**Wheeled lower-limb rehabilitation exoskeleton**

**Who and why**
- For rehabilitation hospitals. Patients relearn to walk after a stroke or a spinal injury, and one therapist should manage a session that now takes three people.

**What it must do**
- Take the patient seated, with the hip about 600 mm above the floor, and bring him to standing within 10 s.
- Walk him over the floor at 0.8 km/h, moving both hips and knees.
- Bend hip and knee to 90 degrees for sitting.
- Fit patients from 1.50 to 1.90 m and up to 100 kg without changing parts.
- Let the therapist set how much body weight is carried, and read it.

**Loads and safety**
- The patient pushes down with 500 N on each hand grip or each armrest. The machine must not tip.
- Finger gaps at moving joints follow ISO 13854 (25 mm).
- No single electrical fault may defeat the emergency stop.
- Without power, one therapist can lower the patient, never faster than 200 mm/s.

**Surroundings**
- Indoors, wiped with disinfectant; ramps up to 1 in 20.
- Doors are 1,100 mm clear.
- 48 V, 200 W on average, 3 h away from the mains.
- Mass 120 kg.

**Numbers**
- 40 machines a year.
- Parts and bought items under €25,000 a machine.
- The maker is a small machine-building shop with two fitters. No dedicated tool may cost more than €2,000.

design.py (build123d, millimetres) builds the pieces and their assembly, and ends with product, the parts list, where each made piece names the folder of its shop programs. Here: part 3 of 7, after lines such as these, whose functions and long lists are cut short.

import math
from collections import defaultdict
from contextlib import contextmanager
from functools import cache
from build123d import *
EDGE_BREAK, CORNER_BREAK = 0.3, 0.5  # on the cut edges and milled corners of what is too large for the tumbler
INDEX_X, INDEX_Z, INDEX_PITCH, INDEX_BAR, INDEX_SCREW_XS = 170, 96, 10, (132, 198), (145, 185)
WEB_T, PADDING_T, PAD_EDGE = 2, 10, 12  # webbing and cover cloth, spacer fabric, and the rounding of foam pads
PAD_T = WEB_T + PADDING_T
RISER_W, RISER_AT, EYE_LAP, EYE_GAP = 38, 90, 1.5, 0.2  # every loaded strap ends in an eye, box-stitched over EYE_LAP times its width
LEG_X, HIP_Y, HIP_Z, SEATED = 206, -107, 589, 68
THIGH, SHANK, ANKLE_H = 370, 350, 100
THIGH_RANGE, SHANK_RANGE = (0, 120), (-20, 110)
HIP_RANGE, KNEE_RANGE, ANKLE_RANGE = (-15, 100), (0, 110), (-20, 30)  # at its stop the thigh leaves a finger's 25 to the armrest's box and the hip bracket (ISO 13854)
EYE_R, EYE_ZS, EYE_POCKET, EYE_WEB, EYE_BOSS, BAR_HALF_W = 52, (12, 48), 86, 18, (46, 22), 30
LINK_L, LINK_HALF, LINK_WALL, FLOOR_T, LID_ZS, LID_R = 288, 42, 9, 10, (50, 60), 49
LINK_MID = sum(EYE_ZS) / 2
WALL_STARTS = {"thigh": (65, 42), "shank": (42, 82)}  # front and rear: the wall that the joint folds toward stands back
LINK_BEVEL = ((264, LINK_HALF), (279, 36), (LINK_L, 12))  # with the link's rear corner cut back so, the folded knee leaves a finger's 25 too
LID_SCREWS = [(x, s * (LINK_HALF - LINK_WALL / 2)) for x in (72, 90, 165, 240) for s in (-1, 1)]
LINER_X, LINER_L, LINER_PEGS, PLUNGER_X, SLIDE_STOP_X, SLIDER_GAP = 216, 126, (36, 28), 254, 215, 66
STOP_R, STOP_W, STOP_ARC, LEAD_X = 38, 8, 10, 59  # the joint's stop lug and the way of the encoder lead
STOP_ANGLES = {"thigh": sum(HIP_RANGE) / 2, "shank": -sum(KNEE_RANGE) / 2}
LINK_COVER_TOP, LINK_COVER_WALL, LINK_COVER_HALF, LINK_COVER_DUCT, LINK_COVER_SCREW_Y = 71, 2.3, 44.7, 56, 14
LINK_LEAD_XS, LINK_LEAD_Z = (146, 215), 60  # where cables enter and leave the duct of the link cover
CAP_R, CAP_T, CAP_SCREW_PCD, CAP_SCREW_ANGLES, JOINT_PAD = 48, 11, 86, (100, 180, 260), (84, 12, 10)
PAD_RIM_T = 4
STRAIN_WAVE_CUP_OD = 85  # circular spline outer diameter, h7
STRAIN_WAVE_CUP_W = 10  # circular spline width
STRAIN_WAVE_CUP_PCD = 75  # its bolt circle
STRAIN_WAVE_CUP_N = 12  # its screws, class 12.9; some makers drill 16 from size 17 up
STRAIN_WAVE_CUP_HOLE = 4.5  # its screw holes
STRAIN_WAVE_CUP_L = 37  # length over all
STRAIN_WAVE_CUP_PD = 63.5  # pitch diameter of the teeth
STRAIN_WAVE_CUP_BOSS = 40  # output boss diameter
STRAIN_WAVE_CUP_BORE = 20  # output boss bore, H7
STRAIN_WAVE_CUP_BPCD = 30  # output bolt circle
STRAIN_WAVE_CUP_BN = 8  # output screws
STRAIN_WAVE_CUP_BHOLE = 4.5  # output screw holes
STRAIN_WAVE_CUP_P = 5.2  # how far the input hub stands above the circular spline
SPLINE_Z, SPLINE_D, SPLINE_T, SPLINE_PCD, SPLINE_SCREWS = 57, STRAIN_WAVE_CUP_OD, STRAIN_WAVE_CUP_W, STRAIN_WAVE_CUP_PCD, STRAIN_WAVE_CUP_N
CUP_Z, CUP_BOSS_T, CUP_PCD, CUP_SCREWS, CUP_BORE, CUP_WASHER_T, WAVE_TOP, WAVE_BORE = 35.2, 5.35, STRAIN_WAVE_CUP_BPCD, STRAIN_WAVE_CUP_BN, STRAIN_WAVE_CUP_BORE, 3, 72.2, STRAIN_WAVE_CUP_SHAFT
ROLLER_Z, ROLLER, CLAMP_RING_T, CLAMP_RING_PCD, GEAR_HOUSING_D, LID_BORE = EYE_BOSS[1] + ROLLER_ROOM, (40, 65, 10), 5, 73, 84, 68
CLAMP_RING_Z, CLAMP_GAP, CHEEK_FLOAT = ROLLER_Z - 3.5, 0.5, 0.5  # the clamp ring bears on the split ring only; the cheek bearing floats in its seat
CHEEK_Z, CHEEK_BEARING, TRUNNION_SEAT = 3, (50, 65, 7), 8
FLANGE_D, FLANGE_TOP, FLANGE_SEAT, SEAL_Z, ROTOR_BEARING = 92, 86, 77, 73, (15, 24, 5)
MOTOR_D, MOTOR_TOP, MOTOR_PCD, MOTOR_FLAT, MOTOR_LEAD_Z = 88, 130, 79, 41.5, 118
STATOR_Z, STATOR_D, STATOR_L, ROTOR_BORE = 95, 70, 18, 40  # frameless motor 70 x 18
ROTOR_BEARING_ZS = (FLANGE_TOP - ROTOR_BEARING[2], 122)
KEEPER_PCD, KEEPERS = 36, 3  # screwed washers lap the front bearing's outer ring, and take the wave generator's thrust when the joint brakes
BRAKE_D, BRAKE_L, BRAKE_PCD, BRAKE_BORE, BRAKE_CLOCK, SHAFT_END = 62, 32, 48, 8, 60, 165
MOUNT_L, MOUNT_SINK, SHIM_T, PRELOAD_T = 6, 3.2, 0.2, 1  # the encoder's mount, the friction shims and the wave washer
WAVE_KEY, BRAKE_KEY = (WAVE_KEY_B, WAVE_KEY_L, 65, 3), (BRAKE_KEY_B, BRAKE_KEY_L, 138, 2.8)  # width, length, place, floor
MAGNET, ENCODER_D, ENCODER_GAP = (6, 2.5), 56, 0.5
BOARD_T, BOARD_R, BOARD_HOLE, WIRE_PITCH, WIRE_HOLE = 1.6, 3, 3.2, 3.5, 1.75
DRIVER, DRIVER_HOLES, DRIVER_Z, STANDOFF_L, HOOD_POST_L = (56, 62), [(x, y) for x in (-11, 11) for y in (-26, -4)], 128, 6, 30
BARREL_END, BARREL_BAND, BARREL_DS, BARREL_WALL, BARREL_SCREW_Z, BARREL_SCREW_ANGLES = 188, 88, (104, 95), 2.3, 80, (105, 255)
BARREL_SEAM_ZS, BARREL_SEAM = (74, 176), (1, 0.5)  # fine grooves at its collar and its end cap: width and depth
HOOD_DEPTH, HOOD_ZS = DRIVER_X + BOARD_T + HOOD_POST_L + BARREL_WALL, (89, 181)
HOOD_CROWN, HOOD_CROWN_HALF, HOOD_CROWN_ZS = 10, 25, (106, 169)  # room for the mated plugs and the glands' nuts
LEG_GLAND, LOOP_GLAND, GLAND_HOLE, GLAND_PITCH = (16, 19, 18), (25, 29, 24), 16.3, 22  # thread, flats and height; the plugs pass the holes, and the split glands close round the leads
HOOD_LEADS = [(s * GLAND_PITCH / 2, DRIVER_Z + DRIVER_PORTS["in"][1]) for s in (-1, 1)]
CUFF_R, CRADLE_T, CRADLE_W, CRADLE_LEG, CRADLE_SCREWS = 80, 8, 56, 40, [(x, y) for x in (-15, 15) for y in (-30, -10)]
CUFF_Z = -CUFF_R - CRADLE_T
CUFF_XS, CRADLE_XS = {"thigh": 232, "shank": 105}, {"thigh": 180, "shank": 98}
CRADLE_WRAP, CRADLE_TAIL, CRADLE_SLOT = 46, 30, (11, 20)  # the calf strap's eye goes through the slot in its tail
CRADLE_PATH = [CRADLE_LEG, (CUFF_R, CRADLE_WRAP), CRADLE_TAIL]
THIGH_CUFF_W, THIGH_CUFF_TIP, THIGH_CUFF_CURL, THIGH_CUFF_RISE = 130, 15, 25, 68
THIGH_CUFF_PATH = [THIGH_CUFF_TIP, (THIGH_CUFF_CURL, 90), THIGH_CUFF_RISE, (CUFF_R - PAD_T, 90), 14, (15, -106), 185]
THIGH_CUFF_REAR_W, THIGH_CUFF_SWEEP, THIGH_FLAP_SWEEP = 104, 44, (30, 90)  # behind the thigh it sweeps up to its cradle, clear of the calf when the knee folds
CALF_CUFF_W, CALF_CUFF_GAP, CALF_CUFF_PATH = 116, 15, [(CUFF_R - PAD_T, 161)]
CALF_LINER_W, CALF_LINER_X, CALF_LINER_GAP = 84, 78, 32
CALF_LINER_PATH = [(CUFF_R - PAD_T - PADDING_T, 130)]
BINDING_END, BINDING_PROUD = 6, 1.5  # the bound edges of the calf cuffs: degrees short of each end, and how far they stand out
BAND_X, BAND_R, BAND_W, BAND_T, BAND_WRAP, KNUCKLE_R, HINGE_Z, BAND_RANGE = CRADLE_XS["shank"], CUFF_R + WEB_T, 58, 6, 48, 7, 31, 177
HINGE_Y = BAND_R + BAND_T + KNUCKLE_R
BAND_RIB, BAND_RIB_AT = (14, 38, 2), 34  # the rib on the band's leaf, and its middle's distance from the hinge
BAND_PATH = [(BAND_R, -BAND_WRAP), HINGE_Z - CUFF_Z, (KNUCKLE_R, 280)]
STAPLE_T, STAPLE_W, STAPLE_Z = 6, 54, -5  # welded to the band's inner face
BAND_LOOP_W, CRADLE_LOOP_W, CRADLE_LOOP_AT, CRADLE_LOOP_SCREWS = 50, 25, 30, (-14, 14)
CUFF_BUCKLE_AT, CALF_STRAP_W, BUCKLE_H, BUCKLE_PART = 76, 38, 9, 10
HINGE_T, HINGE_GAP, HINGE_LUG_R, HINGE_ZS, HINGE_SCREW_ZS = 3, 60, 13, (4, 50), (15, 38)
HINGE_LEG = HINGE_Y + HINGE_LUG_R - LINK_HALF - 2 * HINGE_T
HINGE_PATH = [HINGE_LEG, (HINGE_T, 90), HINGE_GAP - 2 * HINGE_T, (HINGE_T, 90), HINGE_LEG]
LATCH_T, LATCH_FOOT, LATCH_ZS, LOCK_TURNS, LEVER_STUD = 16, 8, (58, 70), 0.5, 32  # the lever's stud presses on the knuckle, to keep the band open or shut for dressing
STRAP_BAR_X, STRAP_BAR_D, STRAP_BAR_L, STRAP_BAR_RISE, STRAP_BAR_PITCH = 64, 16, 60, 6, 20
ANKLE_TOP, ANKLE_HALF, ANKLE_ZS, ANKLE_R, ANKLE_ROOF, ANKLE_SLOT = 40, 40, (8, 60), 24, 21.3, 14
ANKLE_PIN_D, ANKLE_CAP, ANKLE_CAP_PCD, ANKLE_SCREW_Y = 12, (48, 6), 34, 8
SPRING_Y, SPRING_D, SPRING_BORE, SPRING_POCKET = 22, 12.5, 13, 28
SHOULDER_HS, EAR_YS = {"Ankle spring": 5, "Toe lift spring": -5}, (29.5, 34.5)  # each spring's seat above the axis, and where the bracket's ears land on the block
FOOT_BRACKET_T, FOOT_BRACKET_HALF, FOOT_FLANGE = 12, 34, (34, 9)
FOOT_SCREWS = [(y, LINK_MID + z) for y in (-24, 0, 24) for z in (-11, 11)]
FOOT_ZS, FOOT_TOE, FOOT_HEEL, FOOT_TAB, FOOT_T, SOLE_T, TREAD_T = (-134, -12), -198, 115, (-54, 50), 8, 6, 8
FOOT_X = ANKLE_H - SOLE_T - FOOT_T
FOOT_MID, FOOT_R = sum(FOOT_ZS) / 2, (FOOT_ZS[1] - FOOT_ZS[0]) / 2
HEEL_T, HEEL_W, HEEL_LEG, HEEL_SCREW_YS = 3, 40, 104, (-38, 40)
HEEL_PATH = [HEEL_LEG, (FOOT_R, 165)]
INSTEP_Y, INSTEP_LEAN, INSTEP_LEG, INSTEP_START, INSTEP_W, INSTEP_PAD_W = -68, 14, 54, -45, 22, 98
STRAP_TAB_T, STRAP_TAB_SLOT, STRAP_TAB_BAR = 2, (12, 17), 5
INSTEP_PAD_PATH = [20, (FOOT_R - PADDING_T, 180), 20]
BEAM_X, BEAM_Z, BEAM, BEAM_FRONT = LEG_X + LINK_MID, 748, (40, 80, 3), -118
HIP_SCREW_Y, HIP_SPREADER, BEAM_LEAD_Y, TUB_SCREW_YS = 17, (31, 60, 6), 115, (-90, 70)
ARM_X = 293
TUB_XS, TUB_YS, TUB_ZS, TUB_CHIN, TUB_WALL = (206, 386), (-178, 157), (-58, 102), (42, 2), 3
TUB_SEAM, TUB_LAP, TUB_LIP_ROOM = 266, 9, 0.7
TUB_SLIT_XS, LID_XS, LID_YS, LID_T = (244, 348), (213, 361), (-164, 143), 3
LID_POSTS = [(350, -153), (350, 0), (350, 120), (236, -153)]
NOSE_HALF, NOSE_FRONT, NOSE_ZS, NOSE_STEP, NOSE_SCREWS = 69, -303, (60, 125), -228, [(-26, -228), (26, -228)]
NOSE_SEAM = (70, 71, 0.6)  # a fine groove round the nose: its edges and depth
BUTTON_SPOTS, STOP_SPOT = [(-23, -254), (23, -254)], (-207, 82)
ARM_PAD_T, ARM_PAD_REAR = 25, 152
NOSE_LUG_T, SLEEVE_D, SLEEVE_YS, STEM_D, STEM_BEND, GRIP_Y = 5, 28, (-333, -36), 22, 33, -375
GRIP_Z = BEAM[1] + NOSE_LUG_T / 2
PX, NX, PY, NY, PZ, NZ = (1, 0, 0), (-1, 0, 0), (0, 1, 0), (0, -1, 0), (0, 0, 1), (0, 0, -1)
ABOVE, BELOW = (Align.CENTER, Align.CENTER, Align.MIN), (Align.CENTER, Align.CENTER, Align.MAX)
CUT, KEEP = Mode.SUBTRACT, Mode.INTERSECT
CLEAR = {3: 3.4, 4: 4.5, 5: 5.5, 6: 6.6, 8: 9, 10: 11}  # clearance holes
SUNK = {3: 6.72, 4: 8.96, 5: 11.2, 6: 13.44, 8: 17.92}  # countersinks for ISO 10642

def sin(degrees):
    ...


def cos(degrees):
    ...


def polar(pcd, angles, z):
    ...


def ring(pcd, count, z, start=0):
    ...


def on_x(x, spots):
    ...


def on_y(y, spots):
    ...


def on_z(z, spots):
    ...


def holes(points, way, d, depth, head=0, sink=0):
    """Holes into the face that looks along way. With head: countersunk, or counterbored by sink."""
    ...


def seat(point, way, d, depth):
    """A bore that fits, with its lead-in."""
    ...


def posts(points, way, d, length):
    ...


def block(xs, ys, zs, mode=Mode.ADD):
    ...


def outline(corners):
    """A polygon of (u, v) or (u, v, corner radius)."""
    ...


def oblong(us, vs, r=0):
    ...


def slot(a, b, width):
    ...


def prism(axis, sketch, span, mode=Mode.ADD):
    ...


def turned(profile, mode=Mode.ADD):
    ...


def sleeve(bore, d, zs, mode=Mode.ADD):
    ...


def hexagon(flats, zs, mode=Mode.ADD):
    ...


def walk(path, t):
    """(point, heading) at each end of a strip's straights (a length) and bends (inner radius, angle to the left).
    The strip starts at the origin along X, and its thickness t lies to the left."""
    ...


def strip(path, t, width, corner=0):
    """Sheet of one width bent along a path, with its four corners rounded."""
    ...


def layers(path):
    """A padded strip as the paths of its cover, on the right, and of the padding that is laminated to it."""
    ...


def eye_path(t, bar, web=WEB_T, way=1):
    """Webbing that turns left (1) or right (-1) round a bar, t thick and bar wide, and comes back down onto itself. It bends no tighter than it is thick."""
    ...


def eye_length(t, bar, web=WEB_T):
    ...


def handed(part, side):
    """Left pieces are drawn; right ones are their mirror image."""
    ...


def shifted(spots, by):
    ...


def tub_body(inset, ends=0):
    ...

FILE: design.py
@cache
def whole_tub():
    (low, high), half = TUB_ZS, BEAM[0] / 2 + 0.5
    with BuildPart() as tub:
        add(tub_body(0))
        add(tub_body(TUB_WALL), mode=CUT)
        prism("z", oblong(LID_XS, LID_YS, 10), (high - 12, high), CUT)
        for x, y in LID_POSTS:  # ledges for the lid, each tied to its side wall
            prism("z", slot((x, y), (TUB_XS[1] - 7 if x > ARM_X else TUB_XS[0] + 7, y + (8 if y < 0 else -8 if y > 0 else 0)), 10), (high - 17, high - 9))
            posts([(x, y, high - 17)], PZ, 9, 17 - LID_T)
        holes(on_z(high - LID_T, LID_POSTS), PZ, 2.3, 11)
        posts([(BEAM_X, y, low + 1) for y in TUB_SCREW_YS], PZ, 17, -low - 1)
        holes([(BEAM_X, y, low) for y in TUB_SCREW_YS], NZ, CLEAR[4], -low, 10, -low - 5)
        prism("z", oblong((BEAM_X - 19.5, BEAM_X + 19.5), (-BAR_HALF_W - 1.5, BAR_HALF_W + 1.5), 1), (low, low + 5), CUT)  # the hip bracket's neck
        holes([(BEAM_X, BEAM_LEAD_Y, low)], NZ, GLAND_HOLE, 5)
        block((BEAM_X - half, BEAM_X + half), (LID_YS[1] - 12, TUB_YS[1]), (-0.5, high), CUT)  # the side beam
        block((ARM_X - 40, ARM_X + 54), (TUB_YS[0], LID_YS[0] + 1), (BEAM[1] - 14, high), CUT)  # the grip's sleeve and the buttons' leads
        for x in TUB_SLIT_XS:
            prism("y", slot((x, -36), (x, -6), 2.5), (TUB_YS[0], TUB_YS[0] + 40), CUT)
    return tub.part


@cache
def make_tub_half(side, outer):
    """The halves meet in a seam; a lip on the outer one is bonded into the inner one.
    The lip lies on the floor; at front and rear, gap-filling acrylic takes up what the sintered lengths scatter."""
    ys, zs = (TUB_YS[0] - 1, TUB_YS[1] + 1), (TUB_ZS[0] - 1, TUB_ZS[1] + 1)
    with BuildPart() as half:
        add(whole_tub())
        block((TUB_SEAM + 0.4, TUB_XS[1] + 1) if outer else (TUB_XS[0] - 1, TUB_SEAM - 0.4), ys, zs, KEEP)
        for inset, ends, start in ((TUB_WALL + 0.1, TUB_LIP_ROOM, TUB_SEAM - TUB_LAP), (1, 0, TUB_SEAM + 0.4)) * outer:
            with BuildPart():
                add(tub_body(inset, ends))
                add(tub_body(TUB_WALL + 2, TUB_LIP_ROOM), mode=CUT)
                block((start, TUB_SEAM + 6), ys, (zs[0], BEAM[1] - 20), KEEP)
    return half.part if side > 0 else mirror(half.part, Plane.YZ)


@cache
def make_armrest_lid():
    with BuildPart() as lid:
        prism("z", oblong((LID_XS[0] + 0.5, LID_XS[1] - 0.5), (LID_YS[0] + 0.5, LID_YS[1] - 0.5), 9.5), (-LID_T / 2, LID_T / 2))
        holes(on_z(LID_T / 2, LID_POSTS), PZ, CLEAR[3], LID_T)
    return lid.part


def nose_body(inset):
    half, rear, (low, high) = NOSE_HALF - inset, TUB_YS[0] - 0.3, NOSE_ZS
    with BuildPart() as body:
        prism("z", outline([(-half, rear), (-half, NOSE_FRONT + inset, 58 - inset), (half, NOSE_FRONT + inset, 58 - inset), (half, rear)]), (low + inset, high - inset))
        fillet([e for e in body.edges() if e.bounding_box().size.Z < 1 and e.center().Y < rear - 1], 6 - inset)
        block((-NOSE_HALF, NOSE_HALF), (NOSE_STEP - inset, rear), (TUB_ZS[1] - inset, high), CUT)  # the pad lies on this step
    return body.part


@cache
def make_armrest_nose(stop):
    low, high = NOSE_ZS
    with BuildPart() as nose:
        add(nose_body(0))
        block((-NOSE_HALF, NOSE_HALF), (NOSE_FRONT, 0), NOSE_SEAM[:2], CUT)
        add(nose_body(NOSE_SEAM[2]))
        add(nose_body(TUB_WALL), mode=CUT)
        posts(on_z(low + 1, NOSE_SCREWS), PZ, 13, BEAM[1] - low - 1)
        holes(on_z(low, NOSE_SCREWS), NZ, CLEAR[4], BEAM[1] - low, 8.2, BEAM[1] - low - 5)
        holes([(0, NOSE_FRONT, GRIP_Z)], NY, SLEEVE_D + 1, 8)
        holes(on_z(high, BUTTON_SPOTS), PZ, 16.3, 5)
        if stop:
            holes([(NOSE_HALF, *STOP_SPOT)], PX, 16.3, 5)
    return nose.part


@cache
def make_forearm_pad():
    half = NOSE_HALF + 1
    with BuildPart() as pad:
        prism("z", outline([(-half, NOSE_STEP + 0.5, 14), (half, NOSE_STEP + 0.5, 14), (half, ARM_PAD_REAR, 50), (-half, ARM_PAD_REAR, 50)]), (0, ARM_PAD_T))
        fillet(pad.faces().sort_by(Axis.Z)[-1].edges(), PAD_EDGE)
        holes(on_z(0, sorted({(s * abs(x - ARM_X), y) for s in (-1, 1) for x, y in LID_POSTS})), NZ, 10, 4)  # room for the lid's screws
    return pad.part


# ---- Joint drive
ROLLER_TOP, SPLINE_TOP = ROLLER_Z + ROLLER[2], SPLINE_Z + SPLINE_T
CLAMP_RING_TOP = CLAMP_RING_Z + CLAMP_RING_T
HOUSING_Z = CLAMP_RING_TOP + CLAMP_GAP
GEAR_HOUSING = [(ROLLER[1], HOUSING_Z, 0.5), (GEAR_HOUSING_D, HOUSING_Z, 0.5), (GEAR_HOUSING_D, LID_ZS[0], 0.5), (LID_BORE - 0.02, LID_ZS[0]), (LID_BORE - 0.02, LID_ZS[0] + 3, 0.4),
                (64.5, LID_ZS[0] + 3), (64.5, ROLLER_TOP + 2), (58, ROLLER_TOP + 2), (58, ROLLER_TOP), (ROLLER[1], ROLLER_TOP)]
CLAMP_RING = [(58, CLAMP_RING_Z), (GEAR_HOUSING_D, CLAMP_RING_Z, 0.5), (GEAR_HOUSING_D, CLAMP_RING_TOP), (ROLLER[1] + 0.6, CLAMP_RING_TOP), (ROLLER[1] + 0.6, ROLLER_Z), (58, ROLLER_Z)]

PILOT, ROTOR_SEAT, CHEEK_SEAT = CUP_BORE - 0.02, ROTOR_BEARING[1] - 0.01, CHEEK_BEARING[1] + 0.03  # fixed seats are N7, floating ones G7, and journals k5
REAR_SEAT, PRELOAD_Z = ROTOR_BEARING[1] + 0.03, ROTOR_BEARING_ZS[1] + ROTOR_BEARING[2]  # the rear bearing floats, and a wave washer preloads it
HUB_ZS = (EYE_BOSS[1] + SHIM_T, CUP_Z - SHIM_T)  # with a friction shim on each face, eight M4 carry 360 N m
OUTPUT_HUB = [(0, EYE_BOSS[1] - 4), (PILOT, EYE_BOSS[1] - 4, 0.5), (PILOT, HUB_ZS[0]), (ROLLER[0] + 0.01, HUB_ZS[0], 0.5), (ROLLER[0] + 0.01, ROLLER_TOP), (47, ROLLER_TOP), (47, HUB_ZS[1], 0.5),
              (PILOT, HUB_ZS[1]), (PILOT, CUP_Z + 4, 0.5), (0, CUP_Z + 4)]
CUP_WASHER = [(CUP_BORE, 0), (39, 0), (39, CUP_WASHER_T, 0.5), (CUP_BORE, CUP_WASHER_T)]
TRUNNION = [(0, CHEEK_Z), (CHEEK_BEARING[0] + 0.01, CHEEK_Z, 0.8), (CHEEK_BEARING[0] + 0.01, FLOOR_T), (54, FLOOR_T), (54, EYE_ZS[0]), (PILOT, EYE_ZS[0]), (PILOT, EYE_ZS[0] + 4, 0.5), (0, EYE_ZS[0] + 4)]
MOTOR_FLANGE = [(SPLINE_D + 0.02, SPLINE_TOP - 3, 0.5), (FLANGE_D, SPLINE_TOP - 3, 0.5), (FLANGE_D, FLANGE_TOP + 2, 0.5), (MOTOR_D + 0.03, FLANGE_TOP + 2, 0.4), (MOTOR_D + 0.03, FLANGE_TOP),
                (ROTOR_SEAT, FLANGE_TOP, 0.4), (ROTOR_SEAT, ROTOR_BEARING_ZS[0]), (21.5, ROTOR_BEARING_ZS[0]), (21.5, SEAL_Z + 7), (26, SEAL_Z + 7), (26, SEAL_Z), (30, SEAL_Z),
                (30, SPLINE_TOP + 1), (64, SPLINE_TOP + 1), (64, SPLINE_TOP), (SPLINE_D + 0.02, SPLINE_TOP)]
MOTOR_HOUSING = [(STATOR_D + 0.05, FLANGE_TOP, 0.8), (MOTOR_D, FLANGE_TOP, 0.6), (MOTOR_D, MOTOR_TOP, 1), (20, MOTOR_TOP), (20, PRELOAD_Z + PRELOAD_T),
                 (REAR_SEAT, PRELOAD_Z + PRELOAD_T), (REAR_SEAT, ROTOR_BEARING_ZS[1], 0.4), (68, ROTOR_BEARING_ZS[1]), (68, STATOR_Z + STATOR_L), (STATOR_D + 0.05, STATOR_Z + STATOR_L)]
JOURNAL, MAGNETS = ROTOR_BEARING[0] + 0.01, (STATOR_Z - 2, STATOR_Z + STATOR_L + 2)
ROTOR_SHAFT = [(0, SPLINE_Z + 0.3), (WAVE_BORE - 0.02, SPLINE_Z + 0.3, 0.5), (WAVE_BORE - 0.02, WAVE_TOP), (JOURNAL, WAVE_TOP, 0.6), (JOURNAL, FLANGE_TOP), (17.5, FLANGE_TOP), (17.5, MAGNETS[0]),
               (ROTOR_BORE - 0.04, MAGNETS[0], 0.6), (ROTOR_BORE - 0.04, MAGNETS[1]), (44, MAGNETS[1]), (44, MAGNETS[1] + 2), (17.5, MAGNETS[1] + 2), (17.5, ROTOR_BEARING_ZS[1]), (JOURNAL, ROTOR_BEARING_ZS[1]),
               (JOURNAL, ROTOR_BEARING_ZS[1] + 7, 0.5), (BRAKE_BORE - 0.02, ROTOR_BEARING_ZS[1] + 7), (BRAKE_BORE - 0.02, SHAFT_END - 1, 0.3), (0, SHAFT_END - 1)]


@cache
def make_gear_housing():
    with BuildPart() as housing:
        turned(GEAR_HOUSING)
        holes(ring(SPLINE_PCD, SPLINE_SCREWS, LID_ZS[0]), PZ, 4, 12)
        holes(ring(CLAMP_RING_PCD, 6, HOUSING_Z), NZ, 3, 9.5)
    return housing.part


@cache
def make_clamp_ring():
    with BuildPart() as clamp:
        turned(CLAMP_RING)
        holes(ring(CLAMP_RING_PCD, 6, CLAMP_RING_Z), NZ, CLEAR[3], CLAMP_RING_T, SUNK[3])
    return clamp.part


@cache
def make_output_hub():
    with BuildPart() as hub:
        turned(OUTPUT_HUB)
        holes(ring(CUP_PCD, CUP_SCREWS, HUB_ZS[1]), PZ, 4, HUB_ZS[1] - HUB_ZS[0])
    return hub.part


@cache
def make_cup_washer():
    with BuildPart() as washer:
        turned(CUP_WASHER)
        holes(ring(CUP_PCD, CUP_SCREWS, CUP_WASHER_T), PZ, CLEAR[4], CUP_WASHER_T)
    return washer.part


@cache
def make_trunnion():
    with BuildPart() as trunnion:
        turned(TRUNNION)
        holes(ring(CUP_PCD, CUP_SCREWS, CHEEK_Z), NZ, CLEAR[4], EYE_ZS[0] - CHEEK_Z, 8, TRUNNION_SEAT - CHEEK_Z)
        holes([(0, 0, CHEEK_Z)], NZ, MAGNET[0] + 0.1, MAGNET[1] - 1)
    return trunnion.part


@cache
def make_motor_flange():
    with BuildPart() as flange:
        turned(MOTOR_FLANGE)
        holes(ring(SPLINE_PCD, SPLINE_SCREWS, FLANGE_TOP), PZ, CLEAR[4], FLANGE_TOP - SPLINE_TOP, 8, FLANGE_TOP - FLANGE_SEAT)
        holes(ring(MOTOR_PCD, 4, FLANGE_TOP, 45), PZ, 4, 10)
        holes(ring(KEEPER_PCD, KEEPERS, FLANGE_TOP), PZ, 3, 7)
        for a in BARREL_SCREW_ANGLES:
            holes(polar(FLANGE_D, [a], BARREL_SCREW_Z), (cos(a), sin(a), 0), 3, 8)
    return flange.part


MOTOR_FLAT_Z = FLANGE_TOP + 8
DRIVER_POSTS = [(MOTOR_FLAT, x, DRIVER_Z + y) for x, y in DRIVER_HOLES]


@cache
def make_motor_housing():
    with BuildPart() as housing:
        turned(MOTOR_HOUSING)
        block((MOTOR_FLAT, MOTOR_D), (-20, 20), (MOTOR_FLAT_Z, MOTOR_TOP), CUT)
        holes(ring(MOTOR_PCD, 4, MOTOR_TOP, 45), PZ, CLEAR[4], MOTOR_TOP - FLANGE_TOP)
        holes(ring(BRAKE_PCD, 3, MOTOR_TOP, BRAKE_CLOCK), PZ, 3, MOTOR_TOP - ROTOR_BEARING_ZS[1])
        holes(DRIVER_POSTS, PX, 3, 6)
        holes([(MOTOR_FLAT, 0, MOTOR_LEAD_Z)], PX, 6, 10)
    return housing.part


ENCODER_MOUNT = [(38, 0), (ENCODER_D + 2, 0, 0.5), (ENCODER_D + 2, MOUNT_L, 0.5), (38, MOUNT_L)]


@cache
def make_encoder_mount():  # the brake's screws hold it, so that the board comes off alone
    with BuildPart() as mount:
        turned(ENCODER_MOUNT)
        holes(ring(BRAKE_PCD, 3, MOUNT_L, BRAKE_CLOCK), PZ, CLEAR[3], MOUNT_L, 6, MOUNT_SINK)
        holes(ring(BRAKE_PCD, 3, MOUNT_L), PZ, 3, MOUNT_L)
    return mount.part


@cache
def make_rotor_shaft():
    with BuildPart() as shaft:
        turned(ROTOR_SHAFT)
        for w, length, z, floor in (WAVE_KEY, BRAKE_KEY):
            prism("y", slot((0, z - (length - w) / 2), (0, z + (length - w) / 2), w), (floor, 7), CUT)
        holes([(0, 0, SPLINE_Z + 0.3)], NZ, 3, 9)
        holes([(0, 0, SHAFT_END - 1)], PZ, MAGNET[0] + 0.1, MAGNET[1] - 1)
    return shaft.part


def barrel_body(inset):
    band, tip = (d / 2 - inset for d in BARREL_DS)
    return Plane.XZ * outline([(0, LINK_COVER_TOP), (band, LINK_COVER_TOP), (band, BARREL_BAND, 60), (tip, BARREL_END - inset, 9 - inset), (0, BARREL_END - inset)])


@cache
def make_drive_barrel():
    r = BARREL_DS[0] / 2
    with BuildPart() as barrel:
        revolve(barrel_body(0), Axis.Z)
        for z in BARREL_SEAM_ZS:
            block((-r - 1, r + 1), (-r - 1, r + 1), (z, z + BARREL_SEAM[0]), CUT)
        revolve(barrel_body(BARREL_SEAM[1]), Axis.Z)
        revolve(barrel_body(BARREL_WALL), Axis.Z, mode=CUT)
        with BuildPart() as pads:  # they centre it on the motor flange; the leads pass between them
            sleeve(FLANGE_D + 0.5, 2 * r - 2, (LINK_COVER_TOP, BARREL_SCREW_Z + 6))
            for a in (0, 180):
                prism("z", outline([(0, 0), *[p[:2] for p in polar(4 * r, (a - 55, a, a + 55), 0)]]), (LINK_COVER_TOP, BARREL_BAND), CUT)
        prism("x", oblong((-DRIVER[0] / 2 - 2, DRIVER[0] / 2 + 2), (DRIVER_Z - DRIVER[1] / 2 - 3, DRIVER_Z + DRIVER[1] / 2 + 15), 3), (25, r), CUT)
        for a in BARREL_SCREW_ANGLES:
            holes(polar(2 * r, [a], BARREL_SCREW_Z), (cos(a), sin(a), 0), CLEAR[3], 7, SUNK[3])
        holes([p for k in range(1, 5) for p in ring(16 * k, 6 * k, BARREL_END)], PZ, 3.5, 4)  # vents
    return barrel.part


def hood_body(inset):
    deep, (near, far) = HOOD_DEPTH - HOOD_CROWN - inset, (HOOD_ZS[0] + inset, HOOD_ZS[1] - inset)
    half = [(12 + inset, 53.5 - inset, 0), (42 - inset / 3, 51 - inset, 7 - inset), (deep, 27 - inset / 3, 7 - inset)]
    with BuildPart() as body:
        prism("z", outline(half + [(x, -y, r) for x, y, r in half[::-1]]), (near, far))
        prism("y", outline([(0, near), (54 - inset / 3, near, 6 - inset), (deep + 1, near + 7 - inset / 3), (deep + 1, far - 16 + inset / 3), (36 - inset / 3, far, 8 - inset), (0, far)]), (-60, 60), KEEP)
        prism("x", oblong((inset - HOOD_CROWN_HALF, HOOD_CROWN_HALF - inset), (HOOD_CROWN_ZS[0] + inset, HOOD_CROWN_ZS[1] - inset), 8 - inset), (deep - 4, HOOD_DEPTH - inset))
        fillet(body.faces().sort_by(Axis.X)[-1].edges(), 4 - inset)
    return body.part


@cache
def make_driver_hood():
    with BuildPart() as hood:
        add(hood_body(0))
        add(hood_body(BARREL_WALL), mode=CUT)
        revolve(barrel_body(-0.25), Axis.Z, mode=CUT)
        holes([(HOOD_DEPTH, y, z) for _, y, z in DRIVER_POSTS[1::2]], PX, CLEAR[3], 4)
        holes(on_x(HOOD_DEPTH, HOOD_LEADS), PX, GLAND_HOLE, 4)
    return hood.part


def cap_outline(inset):
    with BuildSketch() as shape:
        Circle(CAP_R - inset)
        add(slot((0, 0), (LEAD_X, 0), 18 - 2 * inset))
    return shape.sketch


@cache
def make_joint_cap():
    board = -ENCODER_GAP - BOARD_T
    with BuildPart() as cap:
        prism("z", cap_outline(0), (-CAP_T, 0))
        prism("z", cap_outline(2), (2 - CAP_T, 0), CUT)
        posts(polar(CAP_SCREW_PCD, CAP_SCREW_ANGLES, 1 - CAP_T), PZ, 8.5, CAP_T - 1)
        posts(ring(BRAKE_PCD, 3, 1 - CAP_T, 60), PZ, 7, CAP_T - 1 + board)
        holes(ring(BRAKE_PCD, 3, board, 60), PZ, 2.3, CAP_T)
        holes(polar(CAP_SCREW_PCD, CAP_SCREW_ANGLES, -CAP_T), NZ, CLEAR[3], CAP_T, SUNK[3])
    return cap.part


@cache
def make_joint_pad():
    with BuildPart() as pad:
        Cylinder(JOINT_PAD[0] / 2, JOINT_PAD[1], align=ABOVE)
        fillet(pad.edges().sort_by(Axis.Z)[-1], JOINT_PAD[2])
    return pad.part


@cache
def make_pad_rim():
    with BuildPart() as rim:
        sleeve(JOINT_PAD[0], 2 * CAP_R, (0, PAD_RIM_T))
    return rim.part


# ---- Links
def keyhole(r, half, length, blend):
    """A round head at the origin, and a bar along X."""
    with BuildSketch() as shape:
        Circle(r)
        with Locations((length / 2, 0)):
            Rectangle(abs(length), 2 * half)
        fillet([v for v in shape.vertices() if abs(math.hypot(v.X, v.Y) - r) < 1e-6 and abs(abs(v.Y) - half) < 1e-6], blend)
    return shape.sketch


def stop_arc(middle, sweep, width):
    with BuildSketch() as shape:
        SlotArc(Edge.make_circle(STOP_R, start_angle=middle - sweep / 2, end_angle=middle + sweep / 2), width)
    return shape.sketch


def eye(length, swing):
    """The ring of a joint on its bar: the drive sits in its pocket, and the stop lug runs in its arc slot, to a degree past the range."""
    prism("z", keyhole(EYE_R, BAR_HALF_W, -length, 9), EYE_ZS)
    sleeve(EYE_BOSS[0], EYE_POCKET, (EYE_WEB, EYE_ZS[1]), CUT)
    holes([(0, 0, EYE_ZS[1])], PZ, EYE_BOSS[0], EYE_ZS[1] - EYE_BOSS[1])
    seat((0, 0, EYE_BOSS[1]), PZ, CUP_BORE, EYE_BOSS[1])
    holes(ring(CUP_PCD, CUP_SCREWS, EYE_BOSS[1]), PZ, CLEAR[4], EYE_BOSS[1])
    prism("z", stop_arc(0, swing[1] - swing[0] + STOP_ARC + 1, STOP_W + 0.8), (EYE_ZS[0], EYE_WEB), CUT)


def slider_holes(length, reach):
    """Index holes in the rear edge, and the window whose ends meet the stop screw."""
    holes([(PLUNGER_X - length - e, BAR_HALF_W, LINK_MID) for e in range(reach[0], reach[1] + 1, INDEX_PITCH)], PY, 6.2, 6.5)
    prism("z", oblong((SLIDE_STOP_X - length - reach[1] - 3, SLIDE_STOP_X - length - reach[0] + 3), (-16, 16), 9), EYE_ZS, CUT)


@cache
def make_hip_bracket():
    top = BEAM_Z - HIP_Z
    with BuildPart() as bracket:
        eye(top, HIP_RANGE)
        holes([(-top, y, LINK_MID) for y in (-HIP_SCREW_Y, HIP_SCREW_Y)], NX, 10, 26)
    return bracket.part


STRAP_BAR_SCREWS = [(-STRAP_BAR_X, LINK_MID + k * STRAP_BAR_PITCH / 2) for k in (-1, 1)]


@cache
def make_thigh_slider(side):  # origin: the knee's axis
    with BuildPart() as slider:
        eye(THIGH + THIGH_RANGE[0] - SLIDER_GAP, KNEE_RANGE)
        slider_holes(THIGH, THIGH_RANGE)
        prism("z", oblong((-136, -80), (-16, 16), 9), EYE_ZS, CUT)
        holes(on_y(-BAR_HALF_W, STRAP_BAR_SCREWS), NY, 4, 11)
    return handed(slider.part, side)


@cache
def make_shank_slider():  # origin: the ankle's axis; its upper corners stand back from the folded knee
    top = SLIDER_GAP - SHANK - SHANK_RANGE[0]
    rear = [(top, BAR_HALF_W - 16), (top + 8, BAR_HALF_W), (-ANKLE_TOP, BAR_HALF_W)]
    with BuildPart() as slider:
        prism("z", outline([(x, -y) for x, y in rear] + rear[::-1]), EYE_ZS)
        slider_holes(SHANK, SHANK_RANGE)
        holes([(-ANKLE_TOP, s * ANKLE_SCREW_Y, LINK_MID) for s in (-1, 1)], PX, 8, 20)
        holes([(-ANKLE_TOP, s * SPRING_Y, LINK_MID) for s in (-1, 1)], PX, SPRING_BORE, SPRING_POCKET)
    return slider.part


LINER_PEG_SPOTS = [(LINER_X + a * LINER_PEGS[0], b * LINER_PEGS[1]) for a in (-1, 1) for b in (-1, 1)]


def lid_screws(kind, side):
    """Those that meet a wall."""
    return [(x, side * y) for x, y in LID_SCREWS if x > WALL_STARTS[kind][y > 0]]


def link_bevel(s):
    return outline([(x, s * y) for x, y in (*LINK_BEVEL, (LINK_L, LINK_HALF))])


@cache
def make_link_channel(kind, side):
    inner = LINK_HALF - LINK_WALL
    with BuildPart() as channel:
        prism("z", keyhole(EYE_R, LINK_HALF, LINK_L, 20), (0, FLOOR_T))
        for s, start in zip((-1, 1), WALL_STARTS[kind]):
            prism("z", outline([(start, s * inner, 2), (LINK_L, s * inner), (LINK_L, s * LINK_HALF), (start, s * LINK_HALF, CORNER_BREAK)]), (FLOOR_T, LID_ZS[0]))
        prism("z", link_bevel(1), (0, LID_ZS[0]), CUT)
        fillet(channel.edges().filter_by(Axis.Z).group_by(Axis.X)[-1], CORNER_BREAK)
        holes([(0, 0, FLOOR_T)], PZ, 58, FLOOR_T)
        seat((0, 0, FLOOR_T), PZ, CHEEK_SEAT, CHEEK_BEARING[2] + CHEEK_FLOAT)
        prism("z", stop_arc(STOP_ANGLES[kind], STOP_ARC, STOP_W), (FLOOR_T, EYE_WEB - 1))  # it takes the drive's peak torque
        holes([(LEAD_X, 0, FLOOR_T)], PZ, 7, FLOOR_T)
        holes(on_z(FLOOR_T, LINER_PEG_SPOTS), PZ, 5.3, 4.5)
        holes(on_z(LID_ZS[0], lid_screws(kind, 1)), PZ, 4, 13)
        holes(polar(CAP_SCREW_PCD, CAP_SCREW_ANGLES, 0), NZ, 3, FLOOR_T)
        holes(on_z(0, shifted(CRADLE_SCREWS, (CRADLE_XS[kind], 0))), NZ, 5, FLOOR_T)
        holes([(PLUNGER_X, LINK_HALF, LINK_MID)], PY, 12, LINK_WALL)  # M12 x 1.5
        if kind == "shank":
            holes([(BAND_X, -LINK_HALF, z) for z in HINGE_SCREW_ZS], NY, 5, LINK_WALL)
    return handed(channel.part, side)


@cache
def make_link_lid():
    low, high = LID_ZS
    with BuildPart() as lid:
        prism("z", keyhole(LID_R, LINK_HALF, LINK_L - LINK_COVER_WALL - 0.2, 20), LID_ZS)
        for s in (-1, 1):
            prism("z", link_bevel(s), LID_ZS, CUT)
        seat((0, 0, low), NZ, LID_BORE, high - low)
        seat((0, 0, high), PZ, SPLINE_D + 0.02, high - SPLINE_Z)
        holes(ring(SPLINE_PCD, SPLINE_SCREWS, SPLINE_Z), PZ, CLEAR[4], SPLINE_Z - low)
        holes(on_z(high, LID_SCREWS), PZ, CLEAR[4], high - low)
        holes([(LEAD_X, 0, high)], PZ, 7, high - low)
        holes([(SLIDE_STOP_X, 0, high)], PZ, 6, high - low)
        prism("z", oblong((80, 195), (-20, 20), 12), LID_ZS, CUT)
        holes([(LINK_L - LINK_COVER_WALL - 0.2, s * LINK_COVER_SCREW_Y, (low + high) / 2) for s in (-1, 1)], PX, 3, 9)
    return lid.part


def link_cover_outline(inset):
    half, duct, end = LINK_COVER_HALF - inset, LINK_COVER_DUCT - inset, LINK_L - inset
    with BuildSketch() as shape:
        Circle(EYE_R - inset)
        add(outline([(0, -half), (end, -half), (end, 20), (end - 7 + inset / 5, half - 6.5 + inset / 5, 6 - inset), (236, duct, 30 - inset), (128, duct, 30 - inset), (96, half, 30 + inset), (0, half)]))
        fillet([v for v in shape.vertices() if abs(math.hypot(v.X, v.Y) - EYE_R + inset) < 1e-6 and v.X > 5], 20 + inset)
    return shape.sketch


@cache
def make_link_cover(side):
    low, w = LID_ZS[0] + 0.3, LINK_COVER_WALL
    with BuildPart() as cover:
        prism("z", link_cover_outline(0), (low, LINK_COVER_TOP))
        for s, half in ((-1, LINK_COVER_HALF), (1, LINK_COVER_DUCT)):  # the long edges are bevelled
            prism("x", outline([(s * (half - 3), LINK_COVER_TOP), (s * half, LINK_COVER_TOP - 3), (s * half, LINK_COVER_TOP)]), (EYE_R + 4, LINK_L), CUT)
        prism("z", link_cover_outline(w), (low + w, LINK_COVER_TOP - w - 1.2), CUT)
        prism("z", keyhole(LID_R + 0.4, LINK_HALF + 0.4, LINK_L - w, 19), (low, low + w), CUT)
        holes([(0, 0, LINK_COVER_TOP)], PZ, 2 * (EYE_R - w) - 0.4, 6)
        holes([(LINK_L, s * LINK_COVER_SCREW_Y, sum(LID_ZS) / 2) for s in (-1, 1)], PX, CLEAR[3], w)
        for x in LINK_LEAD_XS:
            prism("y", slot((x - 10, LINK_LEAD_Z), (x + 10, LINK_LEAD_Z), 9), (LINK_HALF + 7, LINK_COVER_DUCT), CUT)
    return handed(cover.part, side)


@cache
def make_slide_liner():  # origin: on the link's middle line
    half, inner = LINER_L / 2, LINK_HALF - LINK_WALL
    with BuildPart() as liner:
        block((-half, half), (22, inner - 0.1), (FLOOR_T, LID_ZS[0] - 0.1))
        block((-half, half), (0, BAR_HALF_W + 0.2), (EYE_ZS[0] - 0.2, EYE_ZS[1] + 0.2), CUT)
        posts([(a * LINER_PEGS[0], LINER_PEGS[1], FLOOR_T) for a in (-1, 1)], NZ, 5, 3.5)
        holes([(a * (PLUNGER_X - LINER_X), inner, LINK_MID) for a in (-1, 1)], PY, 13, 4)
    return liner.part


STRAP_BAR = [(0, -STRAP_BAR_L / 2), (STRAP_BAR_D, -STRAP_BAR_L / 2, 1.5), (STRAP_BAR_D, STRAP_BAR_L / 2, 1.5), (0, STRAP_BAR_L / 2)]


@cache
def make_strap_bar():
    with BuildPart() as bar:
        turned(STRAP_BAR)
        block((-10, 10), (STRAP_BAR_RISE, 10), (-STRAP_BAR_L, STRAP_BAR_L), CUT)
        holes([(0, -STRAP_BAR_D / 2, k * STRAP_BAR_PITCH / 2) for k in (-1, 1)], NY, CLEAR[4], STRAP_BAR_D, 8, 5)
    return bar.part


# ---- Cuffs
@cache
def make_cuff_cradle():
    (tail, heading), half = walk(CRADLE_PATH, CRADLE_T)[-2], CALF_STRAP_W / 2 + 2
    with BuildPart() as cradle:
        strip(CRADLE_PATH, CRADLE_T, CRADLE_W, 5)
        extrude(Pos(tail) * Rot(0, 0, heading) * (Plane.XZ * oblong(CRADLE_SLOT, (-half, half), 2)), amount=CRADLE_T, both=True, mode=CUT)
        holes([(CRADLE_LEG + y, CRADLE_T, x) for x, y in CRADLE_SCREWS], PY, CLEAR[5], CRADLE_T, SUNK[5])
        out = Vector(sin(CRADLE_LOOP_AT), -cos(CRADLE_LOOP_AT))
        holes([Vector(CRADLE_LEG, -CUFF_Z, x) - out * CUFF_Z for x in CRADLE_LOOP_SCREWS], out, 5, CRADLE_T + 1)
    return cradle.part


(THIGH_COVER, THIGH_PADDING), (CALF_COVER, CALF_PADDING) = layers(THIGH_CUFF_PATH), layers(CALF_CUFF_PATH)


@cache
def make_thigh_layer(path, t, side):
    stations, half, middle = walk(path, t), THIGH_CUFF_W / 2, CUFF_XS["thigh"] - CRADLE_XS["thigh"]
    (knee, hip), (near, far), (flap, heading) = (middle - THIGH_CUFF_REAR_W / 2, middle + THIGH_CUFF_REAR_W / 2), THIGH_FLAP_SWEEP, stations[-2]
    front, rear, root, end = stations[2][0].Y, stations[3][0].Y, flap.Y + near / 2, path[-1] + 1
    with BuildPart() as cuff:
        strip(path, t, 2 * hip)
        for corners in ([(-1, hip), (-1, half), (front, half), (rear, hip)], [(-1, -hip), (root, -hip), (root, knee), (rear, knee), (rear - THIGH_CUFF_SWEEP, -half), (-1, -half)]):
            prism("x", outline(corners), (-2 * CUFF_R, CUFF_R), CUT)
        for corners in ([(near, hip), (far, half), (end - 15, half), (end, half - 15), (end, hip)], [(0, -hip), (end, -hip), (end, 15 - half), (end - 15, -half), (far, -half), (near, knee), (0, knee)]):
            extrude(Pos(flap) * Rot(0, 0, heading) * (Plane.XZ * outline(corners)), amount=t, both=True, mode=CUT)
    return cuff.part if side > 0 else mirror(cuff.part, Plane.XY)


@cache
def make_calf_layer(path, t):
    with BuildPart() as cuff:
        strip(path, t, CALF_CUFF_W, 7)
    return cuff.part


@cache
def make_calf_liner():
    with BuildPart() as liner:
        strip(CALF_LINER_PATH, PADDING_T, CALF_LINER_W, 7)
    return liner.part


@cache
def make_cuff_binding():  # origin: the middle of the calf
    wrap = CALF_CUFF_PATH[0][1] - 2 * BINDING_END
    with BuildPart() as binding:
        revolve(Plane.XZ * oblong((CUFF_R - PAD_T + 0.5, CUFF_R + BINDING_PROUD), (-WEB_T / 2, WEB_T / 2)), Axis.Z, wrap)
    return binding.part


def loop_path(width, t):
    """Webbing that bridges a bar, and is stitched down on both sides of it."""
    ramp = (t - 3 * WEB_T * (1 - cos(40))) / sin(40)
    return 9, (WEB_T, 40), ramp, (WEB_T, -40), width + 2, (WEB_T, -40), ramp, (WEB_T, 40), 9


def buckle_length(web):
    return 1.2 * web + 16


CRADLE_LOOP_PATH, BAND_BRIDGE = loop_path(CRADLE_W, CRADLE_T), loop_path(BAND_W, BAND_T + WEB_T)
BAND_LOOP_PATH = (*BAND_BRIDGE[:-1], BAND_BRIDGE[-1] + 2 * (CUFF_XS["shank"] - BAND_X))  # it runs from edge to edge of the cuff
CALF_STRAP_X = buckle_length(CALF_STRAP_W) / 2 - 4.5 - WEB_T  # from the buckle's middle: it comes out of the tongue's slot, and lies round the rear cuff
CALF_STRAP_TURN = math.degrees(math.acos((CALF_STRAP_X + 2 * WEB_T) / (CUFF_R + 2 * WEB_T)))
BUCKLE_EYE = (BUCKLE_H + CUFF_R - (CUFF_R + 2 * WEB_T) * sin(CALF_STRAP_TURN), (WEB_T, CALF_STRAP_TURN))  # each strap's turn round its half of the buckle is left out


def calf_strap_path():
    """Round the rear cuff, out through the cradle's slot, over its tail and back onto itself."""
    lies, lap, over = CUFF_R + WEB_T, CUFF_R + WEB_T + EYE_GAP, Vector(CRADLE_TAIL + 1, CUFF_R + CRADLE_T - WEB_T)
    leaves, r = math.degrees(math.acos(CUFF_R / lies)), CRADLE_T / (1 + CUFF_R / lies)
    wrap = 180 - CUFF_BUCKLE_AT + CALF_STRAP_TURN - CRADLE_WRAP - leaves
    back = math.degrees(math.atan2(over.X, over.Y) + math.acos((lap - WEB_T) / over.length))
    return (*BUCKLE_EYE, (CUFF_R, -wrap), (r, 180 - leaves), over.X - (lies + r) * sin(leaves), (WEB_T, back), math.sqrt(over.length ** 2 - (lap - WEB_T) ** 2),
            (lap, math.degrees(EYE_LAP * CALF_STRAP_W / lap)))


CALF_STRAP_PATH = calf_strap_path()
BAND_STRAP_PATH = (*BUCKLE_EYE, (CUFF_R, 90 - CALF_STRAP_TURN - CUFF_BUCKLE_AT), STAPLE_Z - CUFF_Z, *eye_path(STAPLE_T, STAPLE_T, way=-1), EYE_LAP * CALF_STRAP_W - 8)


CRADLE_LOOP_L = walk(CRADLE_LOOP_PATH, WEB_T)[-1][0].X


@cache
def make_cradle_loop():
    with BuildPart() as loop:
        strip(CRADLE_LOOP_PATH, WEB_T, CRADLE_LOOP_W)
        holes([(CRADLE_LOOP_L / 2 + x, CRADLE_T + WEB_T + 1, 0) for x in CRADLE_LOOP_SCREWS], PY, CLEAR[5], WEB_T + 2)
    return loop.part


@cache
def make_shin_band():
    with BuildPart() as band:
        strip(BAND_PATH, BAND_T, BAND_W)
    return band.part


@cache
def make_band_staple():  # origin: on the band's inner face
    half, gap, top = STAPLE_W / 2, CALF_STRAP_W / 2 + 1, WEB_T + STAPLE_T
    with BuildPart() as staple:
        prism("z", outline([(-half, 0), (-gap, 0), (-gap, WEB_T, 0.8), (gap, WEB_T, 0.8), (gap, 0), (half, 0), (half, top, 3), (-half, top, 3)]), (-STAPLE_T, 0))
    return staple.part


@cache
def make_band_rib():
    w, length, t = BAND_RIB
    with BuildPart() as rib:
        prism("z", oblong((-w / 2, w / 2), (-length / 2, length / 2), 2), (0, t))
    return rib.part


@cache
def make_hinge_bracket():
    base, half = HINGE_LEG + 2 * HINGE_T, (HINGE_ZS[1] - HINGE_ZS[0]) / 2
    pin, width = HINGE_Z - sum(HINGE_ZS) / 2, HINGE_GAP + 2 * HINGE_T
    with BuildPart() as bracket:
        strip(HINGE_PATH, HINGE_T, 2 * half)
        with BuildSketch() as lug:
            add(outline([(base, -half), (base, half), (base - 20, half), (HINGE_LUG_R - 4, pin + HINGE_LUG_R - 0.6), (HINGE_LUG_R - 4, pin - HINGE_LUG_R + 0.6), (base - 20, -half)]))
            with Locations((HINGE_LUG_R, pin)):
                Circle(HINGE_LUG_R)
            make_hull()
        prism("y", lug.sketch, (-1, width + 1), KEEP)
        holes([(HINGE_LUG_R, 0, pin)], NY, CLEAR[6], width)
        holes([(base, width / 2, z - sum(HINGE_ZS) / 2) for z in HINGE_SCREW_ZS], PX, CLEAR[5], HINGE_T)
    return bracket.part


HINGE_PIN = [(0, 0), (2 * KNUCKLE_R - 0.4, 0, 0.5), (2 * KNUCKLE_R - 0.4, HINGE_GAP, 0.5), (0, HINGE_GAP)]


@cache
def make_hinge_pin():
    with BuildPart() as pin:
        turned(HINGE_PIN)
        holes([(0, 0, 0)], NZ, 6, 13)
        holes([(0, 0, HINGE_GAP)], PZ, 6, 13)
    return pin.part


@cache
def make_latch_arm():  # y and z as on the left shank; the shut band lies on its nose
    back, rest = -LINK_HALF - HINGE_T, BAND_RIB[2] - HINGE_Y - KNUCKLE_R - 1  # the open band's rib lies on the rest
    front, (near, far), boss = back - LATCH_FOOT, LATCH_ZS, HINGE_Z + KNUCKLE_R + BAND_T + 0.6
    with BuildPart() as arm:
        prism("x", outline([(back, 1), (back, far, 4), (rest, far, 3), (rest, near, 3), (rest + 1, boss), (-HINGE_Y + 7, boss), (-HINGE_Y + 16, near, 4), (front, near, 7),
                            (front, 7, 3.5), (-BAND_R, 7), (-BAND_R, 1)]), (-LATCH_T / 2, LATCH_T / 2))
        holes([(0, front, z) for z in HINGE_SCREW_ZS], NY, CLEAR[5], LATCH_FOOT)
        holes([(0, -HINGE_Y, far)], PZ, 6, far - boss)
    return arm.part

# ---- Ankle and foot
@cache
def make_ankle_block():
    with BuildPart() as fork:
        with BuildSketch(Plane.XY.offset(ANKLE_ZS[0])) as side:
            add(outline([(-ANKLE_TOP, -ANKLE_HALF, 4), (-8, -ANKLE_HALF, 8), (ANKLE_R + 14, 0, ANKLE_R + 4), (-8, ANKLE_HALF, 8), (-ANKLE_TOP, ANKLE_HALF, 4)]))
        extrude(amount=ANKLE_ZS[1] - ANKLE_ZS[0])
        block((-ANKLE_ROOF, 40), (-ANKLE_HALF, ANKLE_HALF), (LINK_MID - ANKLE_SLOT / 2, LINK_MID + ANKLE_SLOT / 2), CUT)
        seat((0, 0, ANKLE_ZS[1]), PZ, ANKLE_PIN_D, ANKLE_ZS[1])
        holes(ring(ANKLE_CAP_PCD, 4, ANKLE_ZS[1], 45), PZ, 4, 11)
        holes([(-ANKLE_ROOF, s * SPRING_Y, LINK_MID) for s in (-1, 1)], PX, SPRING_BORE, ANKLE_TOP)
        holes([(-ANKLE_ROOF, s * ANKLE_SCREW_Y, LINK_MID) for s in (-1, 1)], PX, CLEAR[8], ANKLE_TOP, 13.5, 30 - ANKLE_ROOF)
    return fork.part


ANKLE_PIN = [(0, ANKLE_ZS[0]), (ANKLE_PIN_D - 0.03, ANKLE_ZS[0], 0.8), (ANKLE_PIN_D - 0.03, ANKLE_ZS[1]), (ANKLE_CAP[0], ANKLE_ZS[1]), (ANKLE_CAP[0], ANKLE_ZS[1] + ANKLE_CAP[1], 1), (0, ANKLE_ZS[1] + ANKLE_CAP[1])]


@cache
def make_ankle_pin():
    with BuildPart() as pin:
        turned(ANKLE_PIN)
        holes(ring(ANKLE_CAP_PCD, 4, ANKLE_ZS[1] + ANKLE_CAP[1], 45), PZ, CLEAR[4], ANKLE_CAP[1], SUNK[4])
    return pin.part


def bracket_side(shoulder, swing, hub):
    """From the flange over ear and shoulder to the hub. At the end of its swing the ear lies flat on the block's roof, and clear of the spring."""
    ear = [(y * sin(swing) - ANKLE_ROOF * cos(swing), y * cos(swing) + ANKLE_ROOF * sin(swing)) for y in EAR_YS[::-1]]
    return [(FOOT_X - FOOT_FLANGE[1], FOOT_BRACKET_HALF), (30, FOOT_BRACKET_HALF - 8, 60), *ear,
            (-shoulder, (EAR_YS[0] + shoulder * sin(swing)) / cos(swing), 4.1), (-shoulder, hub, 4.1), (-14, 11, 7)]


@cache
def make_foot_bracket():
    half = FOOT_BRACKET_HALF
    front, rear = bracket_side(SHOULDER_HS["Ankle spring"], -ANKLE_RANGE[0], 13), bracket_side(SHOULDER_HS["Toe lift spring"], ANKLE_RANGE[1], 12)
    with BuildPart() as bracket:
        prism("z", outline(rear + [(x, -y, *r) for x, y, *r in front[::-1]]), (LINK_MID - FOOT_BRACKET_T / 2, LINK_MID + FOOT_BRACKET_T / 2))
        seat((0, 0, LINK_MID + FOOT_BRACKET_T / 2), PZ, ANKLE_PIN_D + 2, FOOT_BRACKET_T)
        block((FOOT_X - FOOT_FLANGE[1], FOOT_X), (-half, half), (LINK_MID - FOOT_FLANGE[0] / 2, LINK_MID + FOOT_FLANGE[0] / 2))  # its two rows of screws stay tight to 240 N m
        holes(on_x(FOOT_X, FOOT_SCREWS), PX, 6, FOOT_FLANGE[1])
    return bracket.part


HEEL_Y = FOOT_HEEL - FOOT_R
HEEL_SCREWS = [((y, FOOT_ZS[0]), NZ) for y in HEEL_SCREW_YS] + [((FOOT_HEEL, FOOT_MID), PY)]
FOOT_EDGE_SCREWS = HEEL_SCREWS + [((INSTEP_Y, FOOT_ZS[0]), NZ), ((INSTEP_Y, FOOT_ZS[1]), PZ)]


def foot_outline(inset):
    with BuildSketch() as shape:
        add(outline([(FOOT_TOE + inset, FOOT_ZS[0] + inset, 40), (HEEL_Y, FOOT_ZS[0] + inset), (HEEL_Y, FOOT_ZS[1] - inset), (FOOT_TOE + inset, FOOT_ZS[1] - inset, 40)]))
        with Locations((HEEL_Y, FOOT_MID)):
            Circle(FOOT_R - inset)
    return shape.sketch


@cache
def make_footplate(side):
    with BuildPart() as plate:
        prism("x", foot_outline(0), (0, FOOT_T))
        prism("x", outline([(FOOT_TAB[0], FOOT_MID), (HEEL_Y, FOOT_MID), (HEEL_Y, FOOT_TAB[1], 3), (FOOT_TAB[0], FOOT_TAB[1], 3)]), (0, FOOT_T))
        holes(on_x(FOOT_T, FOOT_SCREWS), PX, CLEAR[6], FOOT_T, SUNK[6])
        for spot, way in FOOT_EDGE_SCREWS:
            holes(on_x(FOOT_T / 2, [spot]), way, 4, 12)
    return handed(plate.part, side)


@cache
def make_foot_rubber(t, inset):
    with BuildPart() as rubber:
        prism("x", foot_outline(inset), (0, t))
    return rubber.part


@cache
def make_heel_band(side):
    z, r = HEEL_W / 2 - FOOT_T / 2, FOOT_R + HEEL_T
    with BuildPart() as band:
        strip(HEEL_PATH, HEEL_T, HEEL_W, 5)
        prism("y", slot((16, -4), (HEEL_LEG - 16, -4), 5), (0, HEEL_T), CUT)
        holes([(y - HEEL_Y + HEEL_LEG, 0, z) for y in HEEL_SCREW_YS], NY, CLEAR[4], HEEL_T)
        holes([(HEEL_LEG + r, r, z)], PX, CLEAR[4], 2 * HEEL_T)
    return band.part if side > 0 else mirror(band.part, Plane.XY)


INSTEP_DROP = INSTEP_LEG - STRAP_TAB_SLOT[1]
INSTEP_PATH = ((FOOT_R, INSTEP_START - 90), INSTEP_DROP, *eye_path(STRAP_TAB_T, STRAP_TAB_BAR), INSTEP_DROP - eye_length(STRAP_TAB_T, STRAP_TAB_BAR), (FOOT_R + WEB_T + EYE_GAP, 10))


@cache
def make_strap_tab():  # origin: its screw
    (near, far), half = STRAP_TAB_SLOT, INSTEP_W / 2 + STRAP_TAB_BAR + 1
    with BuildPart() as tab:
        prism("z", outline([(-7, -6, 5), (near - 2, -half, 4), (far + STRAP_TAB_BAR, -half, 4), (far + STRAP_TAB_BAR, half, 4), (near - 2, half, 4), (-7, 6, 5)]), (0, STRAP_TAB_T))
        prism("z", slot(*[((near + far) / 2, s * INSTEP_W / 2) for s in (-1, 1)], far - near), (0, STRAP_TAB_T), CUT)
        holes([(0, 0, 0)], NZ, CLEAR[4], STRAP_TAB_T)
    return tab.part


@cache
def make_instep_pad():
    with BuildPart() as pad:
        strip(INSTEP_PAD_PATH, PADDING_T, INSTEP_PAD_W, 19)
    return pad.part


# ---- Bought parts, to their catalogue sizes
HEADS = {"Cap": {3: (5.5, 3), 4: (7, 4), 5: (8.5, 4.9), 6: (10, 6), 8: (13, 8), 10: (16, 10)}, "Button": {3: (5.7, 1.65), 4: (7.6, 2.2), 5: (9.5, 2.75), 6: (10.5, 3.3)},
         "Tapping": {2.9: (5.5, 2.4), 3.5: (6.6, 2.9)}}


@cache
def make_screw(kind, d, length):
    shank = [(0, -length), (d, -length, d / 9)]
    if kind == "Sunk":
        top, profile = 0, [(d, (d - SUNK[d]) / 2), (SUNK[d], 0), (0, 0)]
    elif kind in ("Set", "Hex"):
        top, profile = 0, [(d, 0), (0, 0)]
    else:
        head, top = HEADS[kind][d]
        profile = [(d, 0), (head, 0), (head, top, d / 12), (0, top)] if kind == "Cap" else [(d, 0), (head, 0), (head, 0.25 * top), (0.82 * head, 0.68 * top), (0.5 * head, top), (0, top)]
    with BuildPart() as screw:
        turned(shank + profile)
        if kind == "Hex":
            hexagon(1.6 * d, (0, 0.7 * d))
        else:
            hexagon(d * (0.75 if kind == "Cap" else 0.5), (top - 0.45 * d, top), CUT)
    return screw.part


@cache
def make_ring(bore, d, length):
    """Washers, spacers, pins and magnets."""
    with BuildPart() as part:
        sleeve(bore, d, (0, length))
    return part.part


@cache
def make_bearing_ring(sizes, outer):
    bore, d, width = sizes
    step = (d - bore) / 3
    land, mid = bore + step + 0.1 * outer, width / 2
    groove = [(land, mid + width / 5), (land - step / 3, mid + width / 10), (land - step / 3, mid - width / 10), (land, mid - width / 5)]
    with BuildPart() as part:
        if outer:  # with its seals, and the balls that run in the inner ring's groove
            turned([(d - step, 0), (d, 0, 0.3), (d, width, 0.3), (d - step, width), (d - step, width - 0.3), (land, width - 0.3), *groove, (land, 0.3), (d - step, 0.3)])
        else:
            turned([(bore, 0, 0.3), (land, 0), *groove[::-1], (land, width), (bore, width, 0.3)])
    return part.part


@cache
def make_roller_ring(outer):
    (bore, d, width), pitch, v = ROLLER, 51.5, 3
    mid, gap = width / 2, 0.5 if outer else -0.5
    track = [(pitch + gap, width), (pitch + gap, mid + v), (pitch + gap / 5 + 2 * v, mid), (pitch + gap, mid - v), (pitch + gap, 0)]
    with BuildPart() as part:
        turned([(d if outer else bore, 0, 0.5), (d if outer else bore, width, 0.5), *track])
    return part.part


@cache
def make_friction_shim():
    with BuildPart() as shim:
        sleeve(CUP_BORE + 0.2, 39, (0, SHIM_T))
        holes(ring(CUP_PCD, CUP_SCREWS, SHIM_T), PZ, CLEAR[4], SHIM_T)
    return shim.part


@cache
def make_shaft_seal():
    with BuildPart() as seal:
        turned([(26, 0), (26, 7), (15.02, 7), (15.02, 1), (18, 1), (18, 5.5), (23.5, 5.5), (23.5, 0)])
    return seal.part


@cache
def make_strain_wave_cup_circular_spline():
    with BuildPart() as ring:
        Cylinder(STRAIN_WAVE_CUP_OD / 2, STRAIN_WAVE_CUP_W, align=(Align.CENTER, Align.CENTER, Align.MIN))
        chamfer(ring.edges().filter_by(GeomType.CIRCLE), 0.01 * STRAIN_WAVE_CUP_OD)
        Hole(0.501 * STRAIN_WAVE_CUP_PD)  # the fine teeth (0.2 to 1 mm high) are drawn as smooth faces
        with PolarLocations(STRAIN_WAVE_CUP_PCD / 2, STRAIN_WAVE_CUP_N):
            Hole(STRAIN_WAVE_CUP_HOLE / 2)
    return ring.part


@cache
def make_strain_wave_cup_flexspline():
    r, t = 0.4965 * STRAIN_WAVE_CUP_PD, 0.012 * STRAIN_WAVE_CUP_PD  # outside radius and wall of the cup
    low, b = STRAIN_WAVE_CUP_P + STRAIN_WAVE_CUP_W - STRAIN_WAVE_CUP_L, STRAIN_WAVE_CUP_BOSS / 2
    with BuildPart() as cup:
        with BuildSketch(Plane.XZ):
            with BuildLine():
                Polyline((0, low), (b, low), (b, low + t / 2), (r - 4 * t, low + t / 2), (r - t / 2, low + 4 * t), (r - t / 2, -t), (r, 0), (r, STRAIN_WAVE_CUP_W),
                         (r - 1.5 * t, STRAIN_WAVE_CUP_W), (r - 1.5 * t, -t), (r - 1.5 * t, low + 4.5 * t), (r - 4.5 * t, low + 1.5 * t), (b, low + 1.5 * t), (b, low + 7 * t), (0, low + 7 * t), close=True)
            make_face()
        revolve(axis=Axis.Z)
        Hole(STRAIN_WAVE_CUP_BORE / 2)
        with PolarLocations(STRAIN_WAVE_CUP_BPCD / 2, STRAIN_WAVE_CUP_BN):
            Hole(STRAIN_WAVE_CUP_BHOLE / 2)
    return cup.part
